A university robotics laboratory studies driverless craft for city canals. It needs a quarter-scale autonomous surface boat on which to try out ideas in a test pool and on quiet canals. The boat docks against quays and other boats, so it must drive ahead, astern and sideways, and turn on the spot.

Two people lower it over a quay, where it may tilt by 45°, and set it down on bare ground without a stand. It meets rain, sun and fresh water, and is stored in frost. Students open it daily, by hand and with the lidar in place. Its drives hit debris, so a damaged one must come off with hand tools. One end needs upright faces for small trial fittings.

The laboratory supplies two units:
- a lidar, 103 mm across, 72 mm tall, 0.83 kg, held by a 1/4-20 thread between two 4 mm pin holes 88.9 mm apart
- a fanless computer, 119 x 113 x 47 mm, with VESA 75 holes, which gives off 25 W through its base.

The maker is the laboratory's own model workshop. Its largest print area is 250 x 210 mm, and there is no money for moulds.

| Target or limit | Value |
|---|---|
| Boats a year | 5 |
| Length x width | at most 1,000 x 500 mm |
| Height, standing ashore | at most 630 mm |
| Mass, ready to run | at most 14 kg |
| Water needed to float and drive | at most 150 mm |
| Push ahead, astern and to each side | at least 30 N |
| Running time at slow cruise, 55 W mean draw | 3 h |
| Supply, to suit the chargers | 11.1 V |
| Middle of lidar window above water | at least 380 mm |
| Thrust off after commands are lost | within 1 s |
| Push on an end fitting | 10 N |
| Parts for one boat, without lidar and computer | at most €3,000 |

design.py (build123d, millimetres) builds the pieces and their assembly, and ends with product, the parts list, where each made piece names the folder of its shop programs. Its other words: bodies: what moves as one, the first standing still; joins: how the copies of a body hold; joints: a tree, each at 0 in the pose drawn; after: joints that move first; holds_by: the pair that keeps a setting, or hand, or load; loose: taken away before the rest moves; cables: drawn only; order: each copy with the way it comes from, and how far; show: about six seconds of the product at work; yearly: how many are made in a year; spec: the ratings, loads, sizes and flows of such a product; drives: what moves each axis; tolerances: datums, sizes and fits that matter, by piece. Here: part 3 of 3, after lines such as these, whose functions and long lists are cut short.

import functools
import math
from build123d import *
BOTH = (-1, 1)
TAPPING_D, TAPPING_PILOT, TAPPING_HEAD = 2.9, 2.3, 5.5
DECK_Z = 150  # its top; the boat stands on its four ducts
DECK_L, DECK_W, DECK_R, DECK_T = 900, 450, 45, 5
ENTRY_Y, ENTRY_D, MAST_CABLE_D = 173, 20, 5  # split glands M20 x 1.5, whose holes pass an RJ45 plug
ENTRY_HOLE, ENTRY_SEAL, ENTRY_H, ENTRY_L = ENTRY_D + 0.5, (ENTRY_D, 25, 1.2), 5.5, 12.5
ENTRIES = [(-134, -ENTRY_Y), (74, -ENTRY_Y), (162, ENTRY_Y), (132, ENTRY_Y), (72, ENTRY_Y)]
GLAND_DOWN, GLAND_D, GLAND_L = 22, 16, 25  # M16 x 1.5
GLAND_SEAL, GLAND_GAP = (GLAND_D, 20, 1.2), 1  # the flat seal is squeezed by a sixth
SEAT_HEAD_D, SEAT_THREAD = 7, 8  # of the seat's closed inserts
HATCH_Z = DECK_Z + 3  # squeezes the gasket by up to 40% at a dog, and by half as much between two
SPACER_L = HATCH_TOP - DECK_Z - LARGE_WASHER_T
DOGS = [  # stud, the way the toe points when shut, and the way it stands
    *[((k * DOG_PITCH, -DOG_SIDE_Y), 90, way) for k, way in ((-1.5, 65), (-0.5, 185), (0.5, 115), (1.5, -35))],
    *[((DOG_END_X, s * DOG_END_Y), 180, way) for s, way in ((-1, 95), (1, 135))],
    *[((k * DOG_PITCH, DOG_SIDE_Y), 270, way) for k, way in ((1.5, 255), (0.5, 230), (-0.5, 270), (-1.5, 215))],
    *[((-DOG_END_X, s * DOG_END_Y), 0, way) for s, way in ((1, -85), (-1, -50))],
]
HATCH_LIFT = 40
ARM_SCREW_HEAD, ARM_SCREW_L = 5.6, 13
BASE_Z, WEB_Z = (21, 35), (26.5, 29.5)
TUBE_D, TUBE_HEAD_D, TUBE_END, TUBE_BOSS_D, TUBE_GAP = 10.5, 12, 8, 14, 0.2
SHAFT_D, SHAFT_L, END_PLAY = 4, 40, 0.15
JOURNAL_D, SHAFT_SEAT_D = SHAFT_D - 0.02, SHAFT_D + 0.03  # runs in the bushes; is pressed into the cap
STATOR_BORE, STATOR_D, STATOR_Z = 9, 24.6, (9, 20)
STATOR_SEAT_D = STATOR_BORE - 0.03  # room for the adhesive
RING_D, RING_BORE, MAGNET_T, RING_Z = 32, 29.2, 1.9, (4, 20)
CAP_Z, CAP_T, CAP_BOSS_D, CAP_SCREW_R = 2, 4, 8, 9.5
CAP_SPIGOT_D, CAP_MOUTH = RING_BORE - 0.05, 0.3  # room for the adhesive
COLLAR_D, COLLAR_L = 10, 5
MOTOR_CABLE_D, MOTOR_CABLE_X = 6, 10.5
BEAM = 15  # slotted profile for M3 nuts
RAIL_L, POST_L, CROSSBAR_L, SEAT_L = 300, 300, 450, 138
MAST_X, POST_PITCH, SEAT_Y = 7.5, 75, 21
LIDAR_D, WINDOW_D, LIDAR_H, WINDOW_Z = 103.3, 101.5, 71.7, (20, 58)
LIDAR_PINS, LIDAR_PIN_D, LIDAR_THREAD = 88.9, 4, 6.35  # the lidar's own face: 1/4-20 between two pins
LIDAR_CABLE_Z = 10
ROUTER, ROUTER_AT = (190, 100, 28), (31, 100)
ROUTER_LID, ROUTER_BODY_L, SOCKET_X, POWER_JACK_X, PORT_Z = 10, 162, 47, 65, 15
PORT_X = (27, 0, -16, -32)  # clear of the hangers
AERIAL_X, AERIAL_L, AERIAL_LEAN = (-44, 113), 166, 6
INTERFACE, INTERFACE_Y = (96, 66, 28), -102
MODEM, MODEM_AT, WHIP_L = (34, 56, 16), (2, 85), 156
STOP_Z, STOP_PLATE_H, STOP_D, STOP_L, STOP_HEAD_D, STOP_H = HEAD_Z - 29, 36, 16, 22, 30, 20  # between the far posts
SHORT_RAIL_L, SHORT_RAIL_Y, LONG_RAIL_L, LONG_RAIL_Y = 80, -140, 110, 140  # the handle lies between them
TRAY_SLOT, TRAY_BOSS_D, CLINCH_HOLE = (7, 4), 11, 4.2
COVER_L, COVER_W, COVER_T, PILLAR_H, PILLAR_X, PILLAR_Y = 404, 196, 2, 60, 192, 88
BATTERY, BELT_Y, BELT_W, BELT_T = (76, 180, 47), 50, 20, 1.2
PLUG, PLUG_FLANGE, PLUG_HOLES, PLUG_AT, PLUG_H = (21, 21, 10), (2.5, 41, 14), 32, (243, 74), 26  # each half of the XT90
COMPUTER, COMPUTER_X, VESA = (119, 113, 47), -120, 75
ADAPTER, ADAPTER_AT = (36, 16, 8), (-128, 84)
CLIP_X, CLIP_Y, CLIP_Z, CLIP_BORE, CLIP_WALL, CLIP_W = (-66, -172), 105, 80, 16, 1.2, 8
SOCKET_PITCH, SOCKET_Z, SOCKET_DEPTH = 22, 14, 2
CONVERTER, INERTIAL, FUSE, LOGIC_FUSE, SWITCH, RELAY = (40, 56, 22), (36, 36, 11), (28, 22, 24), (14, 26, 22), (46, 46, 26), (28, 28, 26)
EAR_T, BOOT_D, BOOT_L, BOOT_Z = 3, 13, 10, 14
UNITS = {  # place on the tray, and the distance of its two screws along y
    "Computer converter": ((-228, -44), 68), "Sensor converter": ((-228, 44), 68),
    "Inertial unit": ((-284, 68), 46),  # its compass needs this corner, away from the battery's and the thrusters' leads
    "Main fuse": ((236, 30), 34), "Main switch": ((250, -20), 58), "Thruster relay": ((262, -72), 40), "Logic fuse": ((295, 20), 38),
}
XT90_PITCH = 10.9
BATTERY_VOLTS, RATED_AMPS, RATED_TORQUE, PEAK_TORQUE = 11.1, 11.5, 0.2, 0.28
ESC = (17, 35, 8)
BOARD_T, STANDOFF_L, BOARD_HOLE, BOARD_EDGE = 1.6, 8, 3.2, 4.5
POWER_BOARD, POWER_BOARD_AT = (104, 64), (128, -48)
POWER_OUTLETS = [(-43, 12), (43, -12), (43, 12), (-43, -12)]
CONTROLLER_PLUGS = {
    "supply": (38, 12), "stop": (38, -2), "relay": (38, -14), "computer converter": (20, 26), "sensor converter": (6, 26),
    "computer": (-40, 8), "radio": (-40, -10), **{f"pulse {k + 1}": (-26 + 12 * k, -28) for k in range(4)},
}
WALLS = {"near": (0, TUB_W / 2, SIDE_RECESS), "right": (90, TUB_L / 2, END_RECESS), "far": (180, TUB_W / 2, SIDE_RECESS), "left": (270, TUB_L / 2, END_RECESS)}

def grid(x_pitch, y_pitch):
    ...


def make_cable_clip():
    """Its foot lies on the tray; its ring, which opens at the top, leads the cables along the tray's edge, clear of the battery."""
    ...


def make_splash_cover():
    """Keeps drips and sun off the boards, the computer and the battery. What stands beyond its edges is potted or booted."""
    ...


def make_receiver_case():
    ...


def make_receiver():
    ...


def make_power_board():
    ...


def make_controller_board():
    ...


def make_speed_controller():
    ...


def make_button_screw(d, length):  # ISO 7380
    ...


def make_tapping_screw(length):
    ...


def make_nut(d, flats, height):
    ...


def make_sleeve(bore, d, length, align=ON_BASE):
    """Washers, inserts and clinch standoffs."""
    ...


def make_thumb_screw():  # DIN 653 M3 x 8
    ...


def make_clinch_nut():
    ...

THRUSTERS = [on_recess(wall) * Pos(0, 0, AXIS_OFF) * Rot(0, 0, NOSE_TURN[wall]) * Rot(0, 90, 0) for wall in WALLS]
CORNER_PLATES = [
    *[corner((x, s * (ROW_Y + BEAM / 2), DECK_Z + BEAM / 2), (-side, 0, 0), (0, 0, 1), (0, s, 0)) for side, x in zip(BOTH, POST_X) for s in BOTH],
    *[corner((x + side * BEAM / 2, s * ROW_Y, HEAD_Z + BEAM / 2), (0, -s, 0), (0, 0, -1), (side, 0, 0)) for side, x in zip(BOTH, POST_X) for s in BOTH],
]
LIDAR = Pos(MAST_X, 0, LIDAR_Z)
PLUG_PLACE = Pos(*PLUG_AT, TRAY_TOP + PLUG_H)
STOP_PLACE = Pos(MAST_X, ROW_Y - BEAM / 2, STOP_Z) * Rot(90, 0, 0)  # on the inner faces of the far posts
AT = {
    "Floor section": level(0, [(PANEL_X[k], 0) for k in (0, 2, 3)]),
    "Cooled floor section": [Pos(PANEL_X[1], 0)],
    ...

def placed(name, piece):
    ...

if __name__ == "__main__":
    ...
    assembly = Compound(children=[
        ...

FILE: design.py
        *placed("Unit screw, nylon patch lock", make_button_screw(3, 8)),  # Unit screw, nylon patch lock
        *placed("Clinch nut", make_clinch_nut()),  # Clinch nut
        *placed("Cable clip", make_cable_clip()),  # Cable clip
        *placed("Speed controller", make_speed_controller()),  # Speed controller
        *placed("Board standoff", make_sleeve(3, CLINCH_HOLE, STANDOFF_L)),  # Board standoff
        *placed("Power board", make_power_board()),  # Power board
        *placed("Controller board", make_controller_board()),  # Controller board
        *placed("Board screw", make_button_screw(3, 6)),  # Board screw
        *placed("Cover pillar", make_nut(3, 5.5, PILLAR_H)),  # Cover pillar
        *placed("Pillar screw, thread lock", make_button_screw(3, 8)),  # Pillar screw, thread lock
        *placed("Splash cover", make_splash_cover()),  # Splash cover
        *placed("Cover screw", make_thumb_screw()),  # Cover screw
        *placed("Receiver case", make_receiver_case()),  # Receiver case
        *placed("Satellite receiver", make_receiver()),  # Satellite receiver
        *placed("Case screw", make_tapping_screw(9.5)),  # Case screw
    ])


# ---------------------------------------------------------------- the product

def numbers(vector):
    return [round(v, 4) for v in vector]


def point(place, x=0, y=0, z=0):
    return numbers((place * Pos(x, y, z)).position)


def way(place, x=0, y=0, z=1):
    return numbers(((place * Pos(x, y, z)).position - place.position).normalized())


def copies(*names):
    return [f"{name}-{k + 1}" for name in names for k in range(len(AT[name]))]


def share(k, *names):
    """The copies that belong to thruster k."""
    return [copy for name in names for copy in copies(name)[k * len(AT[name]) // 4:(k + 1) * len(AT[name]) // 4]]


def put(items, along=(0, 0, 1), travel=30):
    """Steps that bring these copies in along a direction of their own; those that come the same way go in together."""
    steps = {}
    for copy in items:
        name, _, number = copy.rpartition("-")
        steps.setdefault(tuple(way(AT[name][int(number) - 1], *along)), []).append(copy)
    return [{"put": some, "from": list(direction), "travel": travel} for direction, some in steps.items()]


def fit(*names, along=(0, 0, 1), travel=30):
    return [step for name in names for step in put(copies(name), along, travel)]


def one_by_one(items, direction, travel):
    return [{"put": [copy], "from": direction, "travel": travel} for copy in items]


def made(name, material, finish, **more):
    return {name: {"folder": name.lower().replace(" ", "_"), "material": material, "finish": finish, **more}}


def stainless(standard, *names, **more):
    return {name: {"bought": standard, "material": "stainless steel 316", "finish": "stainless steel", **more} for name in names}


def unit(name, what, finish, material, grams, **more):
    return {name: {"bought": what, "finish": finish, "material": material, "grams": grams, **more}}


def thread(male, d, pitch, start, end):
    return {"male": male, "d": d, "pitch": pitch, "from": list(start), "to": list(end)}


UP, DOWN = [0, 0, 1], [0, 0, -1]
ORANGE, BLACK, WHITE, ALUMINIUM = "#f4500c plastic", "#141416 plastic", "#f4f4f4 plastic", "#c4c8cc aluminium"
SECTIONS = ["Floor section", "Cooled floor section", "Side section", "Right quarter section", "Left quarter section", "End section", "Right corner section", "Left corner section"]
PANELS = ["Floor section-1", "Cooled floor section-1", "Floor section-2", "Floor section-3"]
PROPELLERS = copies("Right propeller", "Left propeller")
HANGERS = copies("Router hanger", "Box hanger")
MOTOR = "frameless sensorless brushless outrunner motor 12 V 130 W, sealed for flooded running"
LIDAR_UNIT = "16-line spinning lidar scanner 12 V 8 W with its own motor and encoder"
ROUTER_UNIT = "wireless router 12 V 4 W with two aerials"
XT90 = "XT90 panel plug and lead socket, 90 A"

PIECES = {
    **{key: value for name in [*SECTIONS, "Splice strap", "Hatch dog"] for key, value in made(name, "PETG", ORANGE).items()},
    **made("Hull skin", "fabric", ORANGE),  # glass cloth in epoxy, laid wet on the printed tub itself, which is the only tool
    **made("Seam tape", "fabric", "#dc4408 plastic"),  # glass cloth in epoxy
    **made("Deck seal", "rubber EPDM", "black rubber"),
    **made("Deck", "PC", WHITE),  # white UV-stabilised sheet, which stays tough in frost and grows like the hull and the hatch
    **made("Hatch gasket", "foam", "#3a3e52 rubber"),
    **made("Hatch", "PC", "clear"),
    **made("Hatch pin", "PC", "clear"),
    **made("Hatch knob", "acetal (POM)", BLACK),
    **made("Ground plate", "aluminium 5052-H32", ALUMINIUM),
    **{key: value for name in ("Duct", "Motor base", "Nose cone", "Tail cone", "Thruster bracket") for key, value in made(name, "PA12", BLACK).items()},
    **made("Right propeller", "PA12", "#2f62ad plastic"),
    **made("Left propeller", "PA12", "#2f62ad plastic"),
    **made("Bearing tube", "stainless steel 316", "stainless steel"),
    **made("Rotor cap", "stainless steel 316", "stainless steel"),

    **made("Rotor shaft", "stainless steel 316", "stainless steel"),
    **{key: value for name in ("Base rail", "Post", "Short end rail", "Long end rail") for key, value in made(name, "aluminium 6063-T6", "#101114 anodised").items()},
    **made("Crossbar", "aluminium 6063-T6", ALUMINIUM),
    **made("Seat rail", "aluminium 6063-T6", ALUMINIUM),
    **made("Corner plate", "stainless steel 304", "stainless steel"),
    **made("Stop plate", "stainless steel 304", "stainless steel"),
    **made("Router hanger", "PETG", BLACK),
    **made("Box hanger", "PETG", BLACK),
    **made("Lidar plate", "aluminium 6061-T6", ALUMINIUM),
    **made("Cable hook", "PETG", WHITE),
    **made("End bracket", "resin", "#ccd4d8 plastic"),
    **made("Stop block", "PETG", BLACK),
    **made("Tray", "aluminium 5052-H32", ALUMINIUM),
    **made("Computer carrier", "aluminium 5052-H32", ALUMINIUM),
    **made("Cooling block", "aluminium 6061-T6", ALUMINIUM),
    **made("Battery cradle", "PETG", BLACK),
    **made("Plug holder", "PETG", BLACK),
    **made("Splash cover", "acrylic", "#c9ccd6 plastic"),
    **made("Receiver case", "PETG", WHITE),
    **made("Power board", "FR4", "green"),
    **made("Controller board", "FR4", "green"),

    **stainless("TAPPING 2.9x9.5", "Splice screw", "Case screw", "Plug screw"),
    **stainless("TAPPING 2.9x13", "Nose screw"),
    **stainless("countersunk screw for plastics 2.9 x 13", "Arm screw", threads=[thread(True, TAPPING_D, -1.3, (0, 0, -1.4), (0, 0, -ARM_SCREW_L))]),
    **stainless("ISO7380 M3x6", "Corner screw, thread lock", "Stop screw, thread lock", "Board screw", "Carrier screw, thread lock"),
    **stainless("ISO7380 M3x8", "Propeller screw, thread lock", "Tray screw, nylon patch lock", "Unit screw, nylon patch lock", "Pillar screw, thread lock"),
    **stainless("ISO7380 M3x10", "Block screw", "Hook screw"),
    **stainless("ISO7380 M3x12", "Bracket screw"),
    **stainless("ISO7380 M3x14", "Rail screw, nylon patch lock"),
    **stainless("ISO7380 M3x20", "Hanger screw, nylon patch lock", "Spare stud"),
    **stainless("ISO7380 M4x8", "Computer screw, thread lock"),
    **stainless("ISO7380 M4x10", "Cooling screw, thread lock"),
    **stainless("ISO7380 M4x14", "Knob screw"),
    **stainless("ISO7380 M4x18", "Deck screw"),
    **stainless("ISO7380 M4x25", "Handle screw"),
    **stainless("ISO10642 M3x14", "Pad screw, thread lock"),
    **stainless("ISO10642 M3x22", "Plate screw, thread lock"),
    **stainless("ISO10642 M4x12", "Seat screw, nylon patch lock"),
    **stainless("ISO4017 M4x35", "Dog stud"),
    **stainless("ISO4026 M3x3", "Set screw, thread lock"),
    **stainless("ISO4032 M3", "Corner nut", "Rail nut", "Plate nut", "Hook nut", "Stop nut", "End nut"),
    **stainless("ISO10511 M4", "Deck nut"),
    **stainless("DIN315 M4", "Wing nut"),
    **stainless("ISO7089 M4", "Knob washer"),
    **stainless("half-length grooved pin ISO 8745, 4 x 8", "Lidar pin"),
    **stainless("wide washer 4.3 x 16 x 0.8", "Deck washer", "Stud washer"),
    **stainless("large washer ISO 7093, 4.3 x 12 x 1", "Rim washer", "Spacer washer"),
    **stainless("wide washer 3.2 x 14 x 0.8", "Rail washer", "Spare washer", "Bracket washer"),
    **stainless("knurled thumb screw DIN 653, M3 x 8", "Cover screw", threads=[thread(True, 3, 0.5, (0, 0, 0), (0, 0, -8))]),
    **stainless("hexagon spacer nut M4 x 7", "Spacer nut", threads=[thread(False, 4, 0.7, (0, 0, 0), (0, 0, SPACER_L))]),
    **stainless("button head screw 1/4-20 x 3/8", "Lidar screw, thread lock", threads=[thread(True, LIDAR_THREAD, 1.27, (0, 0, 0), (0, 0, -9.5))]),
    **stainless("shaft collar 4 x 10 x 5", "Shaft collar", threads=[thread(False, 3, 0.5, (SHAFT_D / 2, 0, COLLAR_L / 2), (COLLAR_D / 2, 0, COLLAR_L / 2))]),
    **stainless("closed-end headed heat-set insert M4 x 10, for a 5.6 hole", "Seat insert", threads=[thread(False, 4, 0.7, (0, 0, 0), (0, 0, -SEAT_THREAD))]),
    "Hanger insert": {"bought": "INSERT M3x6"},
    "Tray insert": {"bought": "INSERT M3x6"},
    "Pad insert": {"bought": "INSERT M3x6"},
    "Clinch nut": {"bought": "CLINCH M3"},
    "Board standoff": {"bought": "STANDOFF M3x8"},
    "Cable gland": {"bought": "GLAND M16", "finish": "#e6e6e0 plastic"},
    **unit("Gland nut", "gland lock nut M16 x 1.5", "#e6e6e0 plastic", "PA6", 1, threads=[thread(False, GLAND_D, 1.5, (0, 0, 0), (0, 0, 5))]),
    **unit("Gland seal", "flat gland seal M16, 16 x 20 x 1.2", "black rubber", "rubber EPDM", 0.2),
    **unit("Vent", "self-adhesive waterproof membrane vent, 19 mm", WHITE, "fabric", 0.1),  # expanded PTFE
    **unit("Cable clip", "opening screw-down cable clip for a bundle of 16 mm", BLACK, "PA6", 1),
    **unit("Edge strip", "self-adhesive edge protection channel for 2 mm sheet, 4 x 5, 36 long", "black rubber", "rubber EPDM", 0.5),
    **unit("Deck gland", "split cable gland M20 x 1.5 with strain relief, for 5 mm leads with plugs, IP66", WHITE, "PA6", 6,
           threads=[thread(True, ENTRY_D, 1.5, (0, 0, 0), (0, 0, -ENTRY_L))]),
    **unit("Deck gland nut", "gland lock nut M20 x 1.5", WHITE, "PA6", 1.5, threads=[thread(False, ENTRY_D, 1.5, (0, 0, 0), (0, 0, 5))]),
    **unit("Deck gland seal", "flat gland seal M20, 20 x 25 x 1.2", "#d8d8d4 rubber", "rubber EPDM", 0.3),
    **unit("Handle", "polyester webbing carrying handle 20 x 2, doubled ends with M4 eyes 210 apart", "black fabric", "fabric", 10),
    **unit("Tape strip", "self-adhesive hook-and-loop tape 13 x 80", "#8c9090 fabric", "fabric", 0.5),
    **unit("Tape patch", "self-adhesive hook-and-loop tape 24 x 18", "#8c9090 fabric", "fabric", 0.2),
    **unit("Cover pillar", "hexagon spacer M3 x 60", ALUMINIUM, "aluminium 6061-T6", 3, threads=[thread(False, 3, 0.5, (0, 0, 0), (0, 0, PILLAR_H))]),
    **unit("Shaft bush", "flanged plain bearing 4 x 5.5 x 4, water-lubricated polymer", "#3c3c3c plastic", "acetal (POM)", 0.1),
    **unit("Motor stator", MOTOR, "#2c4a34 paint", "electrical steel M270-35A", 28),  # insulated laminations, 0.35 thick
    **unit("Motor rotor", MOTOR, "#3a3a3c paint", "steel DC01", 27),
    **unit("Lidar base", LIDAR_UNIT, "#b9bec2 aluminium", "aluminium 6061-T6", 310, threads=[thread(False, LIDAR_THREAD, 1.27, (0, 0, 0), (0, 0, 8))]),
    **unit("Lidar window", LIDAR_UNIT, "#0c1c0c plastic", "PC", 40),
    **unit("Lidar cap", LIDAR_UNIT, "#b9bec2 aluminium", "aluminium 6061-T6", 170),
    **unit("Lidar rotor", LIDAR_UNIT, "#303438 paint", "aluminium 6061-T6", 310),
    **unit("Router", ROUTER_UNIT, WHITE, "ASA", 220),
    **unit("Network socket", ROUTER_UNIT, "#2f7fc4 plastic", "ASA", 2),
    **unit("Interface box", "lidar interface box 12 V with Ethernet and M12 plug", BLACK, "ASA", 110),
    **unit("Stop button", "emergency stop button 16 mm, push-pull latching, normally closed 30 V 3 A, IP67 with potted lead", "#d01818 plastic", "PA6", 20,
           threads=[thread(True, STOP_D, 1, (0, 0, 0), (0, 0, -STOP_L))]),
    **unit("Button nut", "panel nut M16 x 1", BLACK, "PA6", 1, threads=[thread(False, STOP_D, 1, (0, 0, 0), (0, 0, 3))]),
    **unit("Radio modem", "radio modem 915 MHz 5 V 0.5 W with whip aerial", "#26282a plastic", "ASA", 45),
    **unit("Ultrasonic beacon", "ultrasonic positioning beacon 5 V 0.2 W", BLACK, "ASA", 20),
    **unit("USB plug", "USB plug and socket, moulded on the lead", "#4a4c4e plastic", "PVC", 8),
    **unit("Battery", "LiPo battery 3S 11.1 V 22 Ah with 100 A protection and balancing board and its thermistor", "#24304c plastic", "PVC", 1350),
    **unit("Inlet plug", XT90, "#e0b020 plastic", "PA6", 10),
    **unit("Battery plug", XT90, "#e0b020 plastic", "PA6", 7),
    **unit("Battery strap", "hook-and-loop strap 20 x 330", "black fabric", "fabric", 7),
    **unit("Computer", "fanless mini computer 19 V 25 W, cooled through its base", "#202224 paint", "aluminium 6061-T6", 480,
           threads=[thread(False, 4, 0.7, (x, y, 0), (x, y, 8)) for x, y in grid(VESA, VESA)]),
    **unit("Computer converter", "potted DC-DC converter 12 V to 19 V 3 A", ALUMINIUM, "aluminium A380", 70),
    **unit("Sensor converter", "potted DC-DC buck-boost converter 12 V 3 A", ALUMINIUM, "aluminium A380", 70),
    **unit("Inertial unit", "inertial measurement unit 5 V 0.5 W, USB", "#303438 paint", "aluminium 6061-T6", 17),
    **unit("Satellite receiver", "RTK satellite receiver 5 V 1 W with patch antenna, USB", "#b8a078 plastic", "FR4", 25),
    **unit("Serial adapter", "USB to serial adapter 5 V 0.1 W, 3.3 V levels", BLACK, "ABS", 6),
    **unit("Main fuse", "MIDI fuse 80 A in a lidded holder with terminal boots", BLACK, "PA6", 35),
    **unit("Logic fuse", "mini blade fuse 7.5 A in a sealed holder", BLACK, "PA6", 12),
    **unit("Main switch", "battery main switch 100 A with terminal boots", "#c0281e plastic", "PA6", 95),
    **unit("Thruster relay", "sealed power relay 80 A, 300 A on making, coil 12 V 1.6 W, with terminal boots", BLACK, "PA6", 55),
    **unit("Speed controller", "potted reversible brushless speed controller 7 to 26 V 30 A", "#2058a8 plastic", "PVC", 16),
}


def hull_seams():
    """The glued seams: each side's row of five, the row of six down the middle, and the two long seams between them."""
    middle = ["End section-2", *PANELS, "End section-1"]
    seams = list(zip(middle, middle[1:]))
    for k, floor in ((1, middle), (2, middle[::-1])):
        row = [f"{name} section-{k}" for name in ("Left corner", "Left quarter", "Side", "Right quarter", "Right corner")]
        seams += [*zip(row, row[1:]), *[(row[a], floor[b]) for a, b in ((0, 0), (1, 1), (2, 2), (2, 3), (3, 4), (4, 5))]]
    return seams


def strap_seams():
    """The two sections that each strap bridges."""
    pairs = (("Left quarter", "Side"), ("Side", "Right quarter"), ("Left corner", "Left quarter"), ("Right quarter", "Right corner"), ("Right corner", "End"))
    return [seam for k in (1, 2) for seam in (*[(f"{a} section-{k}", f"{b} section-{k}") for a, b in pairs], (f"End section-{k}", f"Left corner section-{3 - k}"))]


SEAT_SECTIONS = ["Side section-1", "End section-1", "Side section-2", "End section-2"]
JOINS = [
    # Epoxy
    *[[a, b, "glue"] for a, b in hull_seams()],
    *[[copy, "Hull skin-1", "glue"] for copy in copies(*SECTIONS, "Cooling block", "Seam tape")],
    *[[screw, strap_seams()[k // 4][k % 4 // 2], "glue"] for k, screw in enumerate(copies("Splice screw"))],
    *[[strap, section, "glue"] for strap, seam in zip(copies("Splice strap"), strap_seams()) for section in seam],
    *[[copy, f"{host}-{k + 1}", "glue"] for k in range(4) for name, host in (("Tail cone", "Duct"), ("Bearing tube", "Motor base"), ("Motor stator", "Bearing tube"),
                                                                           ("Motor rotor", "Rotor cap")) for copy in share(k, name)],
    # Clear adhesive for polycarbonate
    *[[pin, "Hatch-1", "glue"] for pin in copies("Hatch pin")],
    # Elastic sealant, not a hard glue
    *[["Deck seal-1", other, "glue"] for other in copies(*SECTIONS, "Deck") if other not in PANELS],
    *[[washer, other, "glue"] for washer, stud in zip(copies("Stud washer"), copies("Dog stud")) for other in (stud, "Deck-1")],
    ["Cooling block-1", "Cooled floor section-1", "glue"],
    ["Knob screw-1", "Knob washer-1", "glue"], ["Knob washer-1", "Hatch-1", "glue"],
    # Adhesive backing or tape, which peels off for a change
    ["Hatch gasket-1", "Deck-1", "glue"], ["Vent-1", "Deck-1", "glue"], ["Ground plate-1", "Hatch-1", "glue"],
    ["Radio modem-1", "Router-1", "glue"], ["Ultrasonic beacon-1", "Router-1", "glue"], ["Satellite receiver-1", "Splash cover-1", "glue"],
    *[[taped, "Tray-1", "glue"] for taped in copies("Speed controller", "Serial adapter", "Edge strip")],
    *[[tape, "Ground plate-1", "glue"] for tape in copies("Tape strip", "Tape patch")],
    *[[hanger, carried, "glue"] for name, carried in (("Router hanger", "Router-1"), ("Box hanger", "Interface box-1")) for hanger in copies(name)],
    # Knurled inserts, melted in
    *[[insert, PANELS[k // 2], "press"] for k, insert in enumerate(copies("Tray insert"))],
    *[[insert, HANGERS[k // 2], "press"] for k, insert in enumerate(copies("Hanger insert"))],
    *[[insert, SEAT_SECTIONS[k], "press"] for k in range(4) for insert in share(k, "Seat insert")],
    *[[insert, f"Duct-{k + 1}", "press"] for k in range(4) for insert in share(k, "Pad insert")],
    # Pressed in
    *[[copy, f"{host}-{k + 1}", "press"] for k in range(4) for name, host in (("Shaft bush", "Bearing tube"), ("Rotor shaft", "Rotor cap")) for copy in share(k, name)],
    *[[pin, "Lidar plate-1", "press"] for pin in copies("Lidar pin")],
    *[[clinched, "Tray-1", "press"] for clinched in copies("Board standoff", "Clinch nut")],
    *[[strap, "Battery-1", "tie"] for strap in copies("Battery strap")],  # closed on itself by hook and loop, round battery and tray
]


def thruster_steps(k):
    """The duct is screwed into its recess and stays there. The motor, built on the bench with its propeller, slides into it from the nose."""
    nose, outward = Vector(way(THRUSTERS[k])), Vector(way(AT["Thruster bracket"][k]))
    rotor = [*put(share(k, "Rotor cap")), *put(share(k, "Rotor shaft"), DOWN, 45), *put(share(k, "Motor rotor"), travel=45),
             *put([PROPELLERS[k]], DOWN), *put(share(k, "Propeller screw, thread lock"))]
    motor = [*put(share(k, "Motor base")), *put(share(k, "Bearing tube")), *put(share(k, "Motor stator"), DOWN), *put(share(k, "Shaft bush")),
             bring(f"rotor {k + 1}", numbers(-nose), 45), *put(share(k, "Shaft collar")), *put(share(k, "Set screw, thread lock")),
             *put(share(k, "Nose cone"), travel=15), *put(share(k, "Nose screw"), travel=20)]
    duct = [*put(share(k, "Duct")), *put(share(k, "Pad insert")), *put(share(k, "Tail cone"), DOWN),
            *put(share(k, "Thruster bracket"), DOWN), *put(share(k, "Pad screw, thread lock"))]
    return [group(f"duct {k + 1}", duct), bring(f"duct {k + 1}", numbers(outward), 50), *put(share(k, "Seat screw, nylon patch lock"), travel=14),
            group(f"rotor {k + 1}", rotor), group(f"motor {k + 1}", motor), {"put": [f"@motor {k + 1}"], "path": [numbers(nose * 30), numbers(outward * 100)]},
            *put(share(k, "Arm screw"), travel=14)]


def group(name, steps):
    return {"group": name, "steps": steps}


def bring(name, direction, travel):
    return {"put": [f"@{name}"], "from": direction, "travel": travel}


def with_nuts(name, first, screws, nuts):
    """A fitting with its screws, and the nuts started on them: it slides into the slots as one, so no nut is ever loose in a profile."""
    return group(name, [*first, *put(screws, travel=80), *put(nuts, DOWN, 10)])


def some(name, k, count=1):
    return copies(name)[k * count:(k + 1) * count]


def end_steps(k):
    """An end bracket between its two blocks, from the outer end of its rail."""
    out, steps = [0, BOTH[k], 0], []
    inner, outer = (2 * k + 1 - k, 2 * k + k)
    bracket = [*put(some("End bracket", k)), {"put": some("Bracket washer", k), "path": [[0, 0, 2], [0, 40, 0]]}]
    for name, first, screws, nuts in ((f"block {inner + 1}", put(some("Stop block", inner)), some("Block screw", inner), some("End nut", 2 + inner)),
                                      (f"bracket {k + 1}", bracket, some("Bracket screw", k), some("End nut", k)),
                                      (f"block {outer + 1}", put(some("Stop block", outer)), some("Block screw", outer), some("End nut", 2 + outer))):
        steps += [with_nuts(name, first, screws, nuts), bring(name, out, SHORT_RAIL_L)]
    return steps


HATCH = ("Hatch", "Hatch pin", "Hatch knob", "Knob washer", "Knob screw", "Ground plate", "Tape strip", "Tape patch")
ORDER = [
    # The sections are keyed together on a flat bench. The splice screws, wet with epoxy, draw them onto the straps while the glue is soft
    *one_by_one([*PANELS, *copies(*SECTIONS[2:]), "Cooling block-1"], UP, 100),
    *fit("Splice strap", "Splice screw", "Tray insert", travel=15),
    {"put": ["Hull skin-1"], "in_place": "poured"},  # laid up wet on the tub, the seats' holes plugged with wax
    *fit("Seam tape", "Seat insert", "Gland seal", "Cable gland", "Gland nut", travel=12),  # the inserts' heads are sealed into the skin with epoxy
    *fit("Deck seal"),
    group("deck", [*fit("Deck", "Stud washer", "Dog stud", "Spacer washer", "Spacer nut", "Hatch gasket", travel=40), *fit("Vent", along=DOWN)]),
    bring("deck", UP, 30),
    # The rails slide onto nuts that are already on their screws, and stay on the deck when the mast is lifted off
    *fit("Rail washer", "Rail screw, nylon patch lock", travel=100), *fit("Rail nut", along=DOWN, travel=10),
    *one_by_one(copies("Short end rail")[::-1], [0, -1, 0], SHORT_RAIL_L), *one_by_one(copies("Long end rail"), [0, 1, 0], LONG_RAIL_L),
    *[with_nuts(f"corner {k + 1}", put(some("Corner plate", k)), some("Corner screw, thread lock", k, 4), some("Corner nut", k, 4)) for k in range(len(CORNER_PLATES))],
    *[step for k in range(2) for step in (
        group(f"rail {k + 1}", [*put(some("Base rail", k)), bring(f"corner {k + 1}", [-1, 0, 0], RAIL_L), bring(f"corner {k + 3}", [1, 0, 0], RAIL_L)]),
        bring(f"rail {k + 1}", [1, 0, 0], RAIL_L))],
    *fit("Handle", "Deck washer", "Deck screw", travel=22), *fit("Handle screw"),
    *fit("Rim washer", "Deck nut", "Spare washer", "Spare stud", "Deck gland seal", "Deck gland", travel=22),
    *[{"put": [nut], "path": [[0, 0, -7], [0, -math.copysign(60, y), 0], [0, 0, 60]]} for nut, (_, y) in zip(copies("Deck gland nut"), ENTRIES)],
    *[step for k in range(4) for step in thruster_steps(k)],
    group("computer", fit("Computer carrier", "Computer", "Computer screw, thread lock")),
    group("plug", [*fit("Plug holder"), {"put": copies("Inlet plug", "Battery plug"), "from": [-1, 0, 0], "travel": 30}, *fit("Plug screw")]),
    group("tray", [
        *fit("Tray", "Clinch nut"), *fit("Board standoff", along=DOWN), *fit("Edge strip", along=(0, 1, 0), travel=10), bring("plug", UP, 30),
        *fit("Power board", "Controller board", "Board screw", *UNITS, "Battery cradle", "Cable clip", "Unit screw, nylon patch lock", "Speed controller", "Serial adapter"),
        bring("computer", UP, 30), *fit("Carrier screw, thread lock", "Battery"),
        {"put": copies("Battery strap"), "in_place": "threaded"}, *fit("Cover pillar", "Pillar screw, thread lock")]),
    bring("tray", UP, 120),
    *fit("Cooling screw, thread lock", "Tray screw, nylon patch lock", travel=100),
    group("cover", fit("Splash cover", "Satellite receiver", "Receiver case", "Case screw")),
    bring("cover", UP, 50),
    *fit("Cover screw"),
    group("hatch", fit(*HATCH)),
    bring("hatch", UP, HATCH_LIFT),
    *fit("Hatch dog", "Wing nut"),
    # Each post goes down over the nuts of its corner plate, which holds it upright
    *one_by_one(copies("Post"), UP, 3 * BEAM),
    with_nuts("stop", fit("Stop plate", "Stop button", "Button nut"), copies("Stop screw, thread lock"), copies("Stop nut")),
    bring("stop", UP, 60),
    with_nuts("seat", fit("Lidar plate", "Lidar pin") + fit("Seat rail", along=DOWN), copies("Plate screw, thread lock"), copies("Plate nut")),
    *[with_nuts(f"hook {k + 1}", put(some("Cable hook", k)), some("Hook screw", k), some("Hook nut", k)) for k in range(2)],
    *[group(f"hanger {k + 1}", [*put(some("Router hanger", k)), *put(some("Hanger insert", k, 2))]) for k in range(2)],
    group("router", [{"put": copies("Router", "Network socket"), "from": UP, "travel": 30},
                     *[bring(f"hanger {k + 1}", way(Rot(0, -AERIAL_LEAN, 0), *DOWN), 40) for k in range(2)]]),
    group("box", [*fit("Box hanger"), *put(some("Hanger insert", 1, 4)), *fit("Interface box", travel=40)]),
    group("head", [
        *one_by_one(copies("Crossbar"), UP, 30), bring("seat", [0, 1, 0], CROSSBAR_L), *[bring(f"hook {k + 1}", [0, -1, 0], 100) for k in range(2)],
        *[bring(f"corner {k + 5}", [0, BOTH[k % 2], 0], 3 * BEAM) for k in range(4)],
        {"put": copies("Lidar base", "Lidar window", "Lidar cap", "Lidar rotor"), "from": UP, "travel": 20}, *fit("Lidar screw, thread lock"),
        bring("router", DOWN, 40), bring("box", DOWN, 40), *fit("Hanger screw, nylon patch lock", "Ultrasonic beacon"), *fit("Radio modem", "USB plug", along=DOWN)]),
    bring("head", UP, 50),
    *end_steps(0), *end_steps(1),
]

RED_LEAD, BLACK_LEAD, GREY_LEAD = "#b81c18 rubber", "black rubber", "#4a4c50 rubber"


def cable(d, finish, *stations):
    """A cable on the hull through its stations: each a point, or a point and the way that the cable runs there."""
    points = [Vector(*(s if len(s) == 3 else s[0])) for s in stations]
    legs = [(b - a).normalized() for a, b in zip(points, points[1:])]
    ways = [Vector(*s[1]) if len(s) == 2 else legs[max(k - 1, 0)] + legs[min(k, len(legs) - 1)] for k, s in enumerate(stations)]
    return {"d": d, "finish": finish, "through": [["hull", numbers(p), numbers(w.normalized())] for p, w in zip(points, ways)]}


def pair(d, gap, start, *rest):
    """A red and a black lead side by side; at their ends they lie gap apart."""
    def shifted(station, by):
        return numbers(Vector(*station) + by) if len(station) == 3 else (shifted(station[0], by), station[1])

    apart = [Vector(*gap[0]), *[Vector(d, d, d)] * (len(rest) - 1), Vector(*gap[1])]
    return [cable(d, finish, *[shifted(station, by * s / 2) for station, by in zip((start, *rest), apart)]) for s, finish in ((1, RED_LEAD), (-1, BLACK_LEAD))]


def on_unit(name, x, y, z):
    return point(AT[name][0], x, y, z)


def on_controller(plug):
    return on_unit("Controller board", *CONTROLLER_PLUGS[plug], BOARD_T)


def on_inlet(side):
    """A pole in the mouth of the power board's XT90."""
    return on_unit("Power board", side * XT90_PITCH / 2, -POWER_BOARD[1] / 2, BOARD_T + 5), (0, 1, 0)


def on_plug(end, pole):
    """A pole at the back of the battery's half of the XT90 (-1), or of the boat's (1)."""
    return point(PLUG_PLACE, end * PLUG[0] - (end < 0) * PLUG_FLANGE[0], pole * XT90_PITCH / 2), (1, 0, 0)


def on_boot(name, size, end, leaves, y=0):
    """The mouth of a terminal boot, as a lead leaves it (1) or comes in (-1)."""
    return on_unit(name, end * (size[0] / 2 + BOOT_L), y, BOOT_Z), (end * leaves, 0, 0)


def on_supply(pole):
    return on_unit("Controller board", CONTROLLER_PLUGS["supply"][0], CONTROLLER_PLUGS["supply"][1] + 2 * pole, BOARD_T), DOWN


def on_router(k):
    return on_unit("Router", PORT_X[k], 8 - ROUTER[1] / 2, PORT_Z), (0, 1, 0)


def in_clips(side, y, z):
    """A cable's place in the two clips on one side of the tray."""
    return [((x, side * CLIP_Y + y, CLIP_Z + z), (-1, 0, 0)) for x in CLIP_X]


def on_computer(k, side):
    return on_unit("Computer", (k - 1.5) * SOCKET_PITCH, side * (COMPUTER[1] / 2 - SOCKET_DEPTH), SOCKET_Z), (0, -side, 0)


def on_esc(k, side, x=0):
    """An end of a speed controller, as a cable comes in."""
    return point(AT["Speed controller"][k], x, side * ESC[1] / 2, ESC[2] / 2), (0, -side, 0)


def through_deck(k):
    x, y = ENTRIES[k]
    inward, under, bend = -math.copysign(1, y), DECK_Z + GLAND_GAP - ENTRY_L, 3.5 * MAST_CABLE_D
    return ((x, y, DECK_Z + GLAND_GAP + ENTRY_H), DOWN), ((x, y, under), DOWN), ((x, y + inward * bend, under - bend), (0, inward, 0))


def motor_cable(k, *inside):
    """Three cores from the stator, out of the nose cone, round a drip loop and in through the gland."""
    thruster, gland = THRUSTERS[k], AT["Cable gland"][k]
    up = math.copysign(1, way(thruster, 0, 1, 0)[2])
    beside = Vector(way(thruster))
    return cable(MOTOR_CABLE_D, BLACK_LEAD,
                 (point(thruster, MOTOR_CABLE_X, 0, STATOR_Z[1]), way(thruster)), (point(thruster, MOTOR_CABLE_X, 0, WEB_Z[1] - 2), way(thruster)),
                 (point(thruster, 17.5, 0, 42), way(thruster, 0.78, 0, 0.62)), (point(thruster, 31, 21 * up, 57), way(thruster, -0.2, up, 0.2)),
                 (point(thruster, 13.5, 50 * up, 49.5), way(thruster, -1.4, 1.2 * up, -1)),
                 (numbers(Vector(point(gland, z=GLAND_L + 19)) + beside * 19), numbers(-beside)),
                 (point(gland, z=GLAND_L), way(gland, z=-1)), (point(gland, z=-9), way(gland, z=-1)), *inside)


def coil(place, radius, quarters):
    """The spare length of the lidar's cable, wound downward from the front of the place."""
    turned = [place * Pos(0, 0, -k * (MOTOR_CABLE_D + 0.5) / 4) * Rot(0, 0, 90 * k) for k in range(quarters + 1)]
    return [(point(turn, y=-radius), way(turn, 1, 0, 0)) for turn in turned]


ALONG_X = (5, 0, 0)
CONVERTER_TOP = CONVERTER[2]
USB_PLUG = AT["USB plug"][0]
HEAVY = 6  # 10 mm2 in silicone; the leads of 4 have 4 mm2, and those of 2.4 have 1.5 mm2

# Leads end in the plug or ring lug that their terminal takes, and a cable of several cores is one strand
# Supply rails
#   Battery, 11.1 V, 51 A rated and 69 A peak: battery > XT90 > 80 A fuse > main switch > relay, and from the switch's stud 7.5 A fuse > controller board.
#     It is charged out of the boat, in a fireproof box, through its own half of the XT90; the pack's own board watches its cells and its thermistor.
#   Thrusters, 11.1 V, 4 x 11.5 A rated and 4 x 16.1 A peak: 80 A relay > power board, XT90 > four 20 A fuses, XT30 > four 30 A speed controllers.
#   Computer, 19 V, 1.3 A, and sensors, 12 V, 1 A: controller board > the two converters.
#   Logic, 5 V, 0.2 A and 3.3 V, 0.05 A: regulators on the controller board.
# Drivers and inputs
#   Each thruster motor: its speed controller, by a three-core cable through its gland; pulse leads from the controller board. Sensorless, no brake.
#   Lidar motor and encoder: inside the lidar; its cable > interface box (12 V) > Ethernet > router (12 V) > Ethernet > computer.
#   Inertial unit and satellite receiver: USB to the computer. Beacon: USB lead to the router; its plug hangs free on that lead.
#   Controller board: serial lead > serial adapter > USB > computer.
#   Stop button on the mast: its closed contact carries the relay coil's current, so it cuts the thrusters whatever the chip does. The chip senses it too, and stops its pulses.
#     The chip also drops the relay on a radio command, or after half a second without commands; a watchdog chip resets it if it hangs. Its firmware is not included.
CABLES = [
    motor_cable(0, (0, -150, 131), (46, -108, 88), on_esc(0, -1)),
    motor_cable(1, (368, -12, 131), (344, -70, 122), (296, -120, 100), (238, -128, 79), ((207, -101, 76), (-0.15, 1, -0.1)), on_esc(1, -1)),
    motor_cable(2, (6, 146, 140), (42, 132, 130), (46, 120, 93), on_esc(2, 1)),
    motor_cable(3, (-368, -12, 131), (-338, -86, 110), (-290, -74, 112), (-302, -12, 116), (-298, 4, 100), (-284, 2, 80), on_esc(3, 1)),

    cable(HEAVY, RED_LEAD, (on_unit("Battery", 10, BATTERY[1] / 2, 24), (0, 1, 0)), (24, 110, 98), (100, 86, 116), (170, 70, 112), on_plug(-1, -1)),
    cable(HEAVY, BLACK_LEAD, (on_unit("Battery", -10, BATTERY[1] / 2, 24), (0, 1, 0)), (16, 116, 104), (100, 96, 114), (170, 80, 108), on_plug(-1, 1)),
    cable(HEAVY, RED_LEAD, on_plug(1, -1), ((284, 49, 90), (0, -1, -0.3)), on_boot("Main fuse", FUSE, 1, -1)),
    cable(HEAVY, RED_LEAD, on_boot("Main fuse", FUSE, -1, 1), ((190, 5, 84), (0, -1, 0)), on_boot("Main switch", SWITCH, -1, -1)),
    cable(HEAVY, RED_LEAD, on_boot("Main switch", SWITCH, 1, 1, -2), ((309, -47, 84), (0, -1, 0)), on_boot("Thruster relay", RELAY, 1, -1)),
    cable(HEAVY, RED_LEAD, on_boot("Thruster relay", RELAY, -1, 1), (214, -88, 86), (190, -112, 88), (146, -112, 94), on_inlet(-1)),
    cable(HEAVY, BLACK_LEAD, on_plug(1, 1), (306, 62, 100), (324, 0, 106), (306, -84, 108), (250, -112, 102), (190, -120, 84), (152, -108, 82), on_inlet(1)),
    cable(4, RED_LEAD, on_boot("Main switch", SWITCH, 1, 1, 3), (on_unit("Logic fuse", 0, -LOGIC_FUSE[1] / 2, BOOT_Z), (0, 1, 0))),
    cable(2.4, RED_LEAD, (on_unit("Logic fuse", 0, LOGIC_FUSE[1] / 2, BOOT_Z), (0, 1, 0)), (292, 49, 74), (236, 49, 86), (204, 50, 82), (186, 56, 100), on_supply(1)),
    cable(2.4, BLACK_LEAD, on_plug(1, 1), (280, 68, 84), (270, 49, 78), (240, 48, 78), (204, 46, 82), (186, 50, 100), on_supply(-1)),
    *pair(1.5, ((0, 2.5, 0), (17, 0, 0)), (on_controller("relay"), UP), (186, 16, 106), (222, -50, 108), (250, -68, 110), (on_unit("Thruster relay", 0, 0, RELAY[2]), DOWN)),

    *[lead for k, (side, *way_there) in enumerate((
        (1, (68, -28, 102), (60, -16, 86)),
        (1, (196, -44, 102), (190, -26, 88), (197, -22, 78)),
        (-1, (174, -14, 94), (94, 26, 110), (60, 40, 94)),
        (-1, (80, -84, 102), (24, -106, 80), *in_clips(-1, -3, -3), (-232, -105, 80), (-266, -88, 80))))
      for lead in pair(2.4, ((-math.copysign(5, POWER_OUTLETS[k][0]), 0, 0), ALONG_X), (on_unit("Power board", *POWER_OUTLETS[k], BOARD_T), UP), *way_there, on_esc(k, side, -2))],
    *[cable(2, GREY_LEAD, (on_controller(f"pulse {k + 1}"), UP), *way_there, on_esc(k, side, 6)) for k, (side, *way_there) in enumerate((
        (1, (100, 2, 98), (70, -18, 90)),
        (1, (136, 0, 92), (202, -4, 96), (210, -22, 76)),
        (-1, (124, 24, 100), (76, 42, 92)),
        (-1, (136, 0, 104), (96, -24, 112), (62, -84, 100), (26, -104, 77), *in_clips(-1, 1, -5.5), (-230, -101, 78), (-260, -85, 78))))],

    *pair(2, ((-4, 0, 0), ALONG_X), (on_controller("computer converter"), UP), (152, 66, 92), (86, 104, 90), (30, 102, 78), *in_clips(1, -3.5, -3),
          (-204, 96, 90), (-208, 50, 108), (-220, 0, 114), (on_unit("Computer converter", 0, 20, CONVERTER_TOP), DOWN)),
    *pair(2, ((-4, 0, 0), ALONG_X), (on_controller("sensor converter"), UP), (114, 82, 98), (100, 108, 80), (30, 106, 76), *in_clips(1, 1.5, -4.5),
          (-210, 102, 88), (-226, 82, 108), (on_unit("Sensor converter", 0, 20, CONVERTER_TOP), DOWN)),
    *pair(2, (ALONG_X, ALONG_X), (on_unit("Computer converter", 0, -20, CONVERTER_TOP), UP), (-212, -70, 108), (-170, -76, 96), on_computer(0, -1)),
    cable(3, GREY_LEAD, (on_controller("computer"), UP), (86, 68, 100), (66, 102, 92), (20, 110, 80), in_clips(1, 5, -1)[0], (-90, 86, 79),
          (on_unit("Serial adapter", ADAPTER[0] / 2, 0, ADAPTER[2] / 2), (-1, 0, 0))),
    cable(3, BLACK_LEAD, (on_unit("Serial adapter", -ADAPTER[0] / 2, 0, ADAPTER[2] / 2), (-1, 0, 0)), (-160, 88, 84), (-148, 94, 96), (-132, 78, 90), on_computer(1, 1)),
    cable(3, BLACK_LEAD, (on_unit("Inertial unit", 0, 0, INERTIAL[2]), UP), (-268, 90, 100), (-226, 110, 88), (in_clips(1, 4, 2)[1][0], (1, 0, 0)),
          (-128, 108, 90), (-110, 84, 88), on_computer(2, 1)),
    # Over the cover's edge, so that drips fall beside the tray, and long enough to lay the cover on the deck
    cable(3, BLACK_LEAD, (on_unit("Satellite receiver", -15, 0, 5), (-1, 0, 0)), ((138, -8, 136), (-1, 0, 0)), (116, -40, 134), (104, -98, 135), (126, -136, 126), (98, -119, 98), (42, -111, 85),
          in_clips(-1, -4.5, 2)[0], (-96, -98, 90), on_computer(2, -1)),

    cable(6, GREY_LEAD, (point(LIDAR, -LIDAR_D / 2 - 12, 0, LIDAR_CABLE_Z), (-1, 0, 0)), (-77, -5, 503), (-91, -28, 486), (-91, -62, 462), (-74, -102, 447),
          (-48, -142, 448), (-20, -180, 453), *coil(Pos(MAST_X, -170, 455) * Rot(0, 10, 0), 27, 9),
          (on_unit("Interface box", 24, -INTERFACE[1] / 2, 6), (0, 1, 0))),
    cable(5, BLACK_LEAD, (on_unit("Interface box", INTERFACE[0] / 2 + 32, 0, INTERFACE[2] / 2), (1, 0, 0)), ((104, -85, 450), (0, 1, 0)), (84, -24, 446), (60, 20, 450), on_router(0)),
    cable(2.4, GREY_LEAD, (on_unit("Ultrasonic beacon", -13, 0, 5), (-1, 0, 0)), (-84, 84, 475), (-76, 20, 478), (-70, -14, 493), (-52, -36, 504),
          (point(USB_PLUG, z=26), way(USB_PLUG, z=-1))),
    cable(2.4, GREY_LEAD, (point(USB_PLUG, z=-26), way(USB_PLUG, z=-1)), (-76, -66, 420), (-56, -88, 413), (-24, -78, 414), (-4, 0, 440), on_router(3)),
    cable(MAST_CABLE_D, BLACK_LEAD, (on_unit("Radio modem", 0, -MODEM[1] / 2, MODEM[2] / 2), (0, -1, 0)), (8, -10, 424), (2, -54, 408), (-34, -70, 374),
          (-61, -80, 324), (-103, -95, 292), (-124, -110, 259), (-126, -125, 231), (-144, -150, 200), (-140, -168, 178), *through_deck(0),
          (-90, -120, 116), (36, -108, 118), (70, -56, 116), (88, 16, 108), (on_controller("radio"), DOWN)),

    cable(MAST_CABLE_D, BLACK_LEAD, (on_unit("Interface box", -INTERFACE[0] / 2, -16, 14), (-1, 0, 0)), ((-57, -118, 468), UP), ((-40, -119, 484), (1, 0, 0)),
          ((50, -122, 484), (1, 0, 0)), ((68, -134, 468), (0, -0.6, -1)), (56, -150, 436), (40, -166, 408), (33, -168, 375), (19, -170, 316),
          (7, -172, 246), (12, -174, 198), ((38, -174, 175), (1, 0, 0)), ((57, -174, 174), (1, 0, 0)), *through_deck(1),
          (26, -112, 102), (-20, -106, 86), *in_clips(-1, 1.5, 3.5), (-216, -100, 98), (-242, -66, 118), (-240, 4, 116), (on_unit("Sensor converter", -12.5, -20, CONVERTER_TOP), DOWN)),
    cable(MAST_CABLE_D, GREY_LEAD, (on_unit("Router", -10, ROUTER[1] / 2, PORT_Z), (0, 1, 0)), ((21, 168, 470), UP), ((26, 149, 488), (0.3, -1, 0)), (54, 98, 487), (84, 44, 484),
          (122, 32, 460), (146, 62, 394), (160, 130, 280), (158, 165, 219), *through_deck(2), (106, 118, 114), (40, 110, 88),
          in_clips(1, 2.5, 3.8)[0], (-92, 98, 90), on_computer(3, 1)),
    cable(MAST_CABLE_D, BLACK_LEAD, (on_unit("Router", POWER_JACK_X, -ROUTER[1] / 2, PORT_Z), (0, -1, 0)), ((97, 33, 436), DOWN), (103, 44, 410), (113, 62, 388),
          (126, 74, 366), (143, 100, 313), (156, 125, 266), (151, 155, 206), *through_deck(3), (98, 126, 120), (32, 103, 87),
          *in_clips(1, -3, 3), (-206, 98, 100), (-220, 70, 121), (-218, 36, 116), (on_unit("Sensor converter", 12.5, -20, CONVERTER_TOP), DOWN)),
    cable(MAST_CABLE_D, BLACK_LEAD, (point(STOP_PLACE, z=STOP_L), way(STOP_PLACE)), ((26, 165, 432), (1, 0, -0.3)), (62, 170, 408), (72, 173, 360), *through_deck(4),
          (92, 118, 122), (150, 60, 124), (168, 42, 112), (on_controller("stop"), DOWN)),
]

PROPELLER_JOINTS = [f"{wall} propeller" for wall in WALLS]
DOG_JOINTS = [f"dog {k + 1}" for k in range(len(DOGS))]
RPM = 4200


def manoeuvres(*runs):
    angles, steps = dict.fromkeys([*PROPELLER_JOINTS, "lidar"], 0), []
    for turns in runs:
        angles = {joint: angle + 360 * n for (joint, angle), n in zip(angles.items(), (*turns, 4))}
        steps.append({"move": angles, "seconds": 2, "steady": True})
    return steps


product = {
    "name": "Autonomous surface boat with four thrusters and a lidar mast",
    "yearly": 5,
    "pieces": PIECES,
    "bodies": {
        "hull": ["Deck-1"],
        **{joint: [PROPELLERS[k], *share(k, "Motor rotor", "Rotor cap", "Rotor shaft", "Propeller screw, thread lock", "Shaft collar", "Set screw, thread lock")]
           for k, joint in enumerate(PROPELLER_JOINTS)},
        "lidar": ["Lidar rotor-1"],
        "hatch": copies(*HATCH),
        **{joint: [dog] for joint, dog in zip(DOG_JOINTS, copies("Hatch dog"))},
    },
    "joins": JOINS,
    "joints": [
        *[{"name": joint, "type": "hinge", "on": "hull", "moves": joint, "at": point(place, z=BASE_Z[0]), "axis": way(place)}
          for joint, place in zip(PROPELLER_JOINTS, THRUSTERS)],
        {"name": "lidar", "type": "hinge", "on": "hull", "moves": "lidar", "at": point(LIDAR, z=LIDAR_H / 2), "axis": UP},
        *[{"name": joint, "type": "hinge", "on": "hull", "moves": joint, "at": point(place), "axis": UP, "holds_by": [f"Wing nut-{k + 1}", f"Hatch dog-{k + 1}"]}
          for k, (joint, place) in enumerate(zip(DOG_JOINTS, AT["Hatch dog"]))],
        # The hatch is lifted over the wing nuts and then drawn out toward +x; only the lift is a joint
        {"name": "hatch", "type": "slide", "on": "hull", "moves": "hatch", "at": [0, 0, HATCH_Z], "axis": UP, "range": [0, HATCH_LIFT], "loose": True,
         "after": {joint: (shut - stands) % 360 - 180 for joint, (_, shut, stands) in zip(DOG_JOINTS, DOGS)}},
    ],
    "drives": [
        *[{"joint": joint, "by": share(k, "Motor stator", "Motor rotor"), "rated": RATED_TORQUE, "peak": PEAK_TORQUE, "speed": 6 * RPM, "brake": False}
          for k, joint in enumerate(PROPELLER_JOINTS)],
        {"joint": "lidar", "by": ["Lidar base-1", "Lidar rotor-1"], "rated": 0.02, "peak": 0.05, "speed": 7200, "brake": False},
    ],
    "cables": CABLES,
    "order": ORDER,
    "show": manoeuvres((4, 0, -4, 0), (0, 4, 0, 4), (4, -4, 4, 4)),
    "tolerances": {
        "Rotor cap": {"general": "ISO 2768-mK", "datums": [[CAP_SCREW_R, 0, CAP_Z], [0, 0, RING_Z[0]]],
                      "features": [{"at": [0, 0, RING_Z[0]], "size": "H7", "ra": 0.8}, {"at": [CAP_SPIGOT_D / 2, 0, RING_Z[0] + 1], "size": "h8", "position": 0.05}]},
        "Bearing tube": {"general": "ISO 2768-mK", "datums": [[TUBE_HEAD_D / 2 - 0.3, 0, WEB_Z[1]], [0, 0, STATOR_Z[1]]],
                         "features": [{"at": [0, 0, STATOR_Z[1]], "size": "H7", "ra": 0.8}, {"at": [STATOR_SEAT_D / 2, 0, sum(STATOR_Z) / 2], "size": "h8", "position": 0.05}]},
        "Rotor shaft": {"general": "ISO 2768-mK",
                        "features": [{"at": [JOURNAL_D / 2, 0, BASE_Z[0]], "size": "h8", "ra": 0.8}, {"at": [SHAFT_SEAT_D / 2, 0, RING_Z[0]], "size": "js7"}]},
    },
    "spec": {"size": [None, DECK_W, 570], "grams": 13400, "volts": BATTERY_VOLTS, "watts": 55, "run_hours": 3},
}
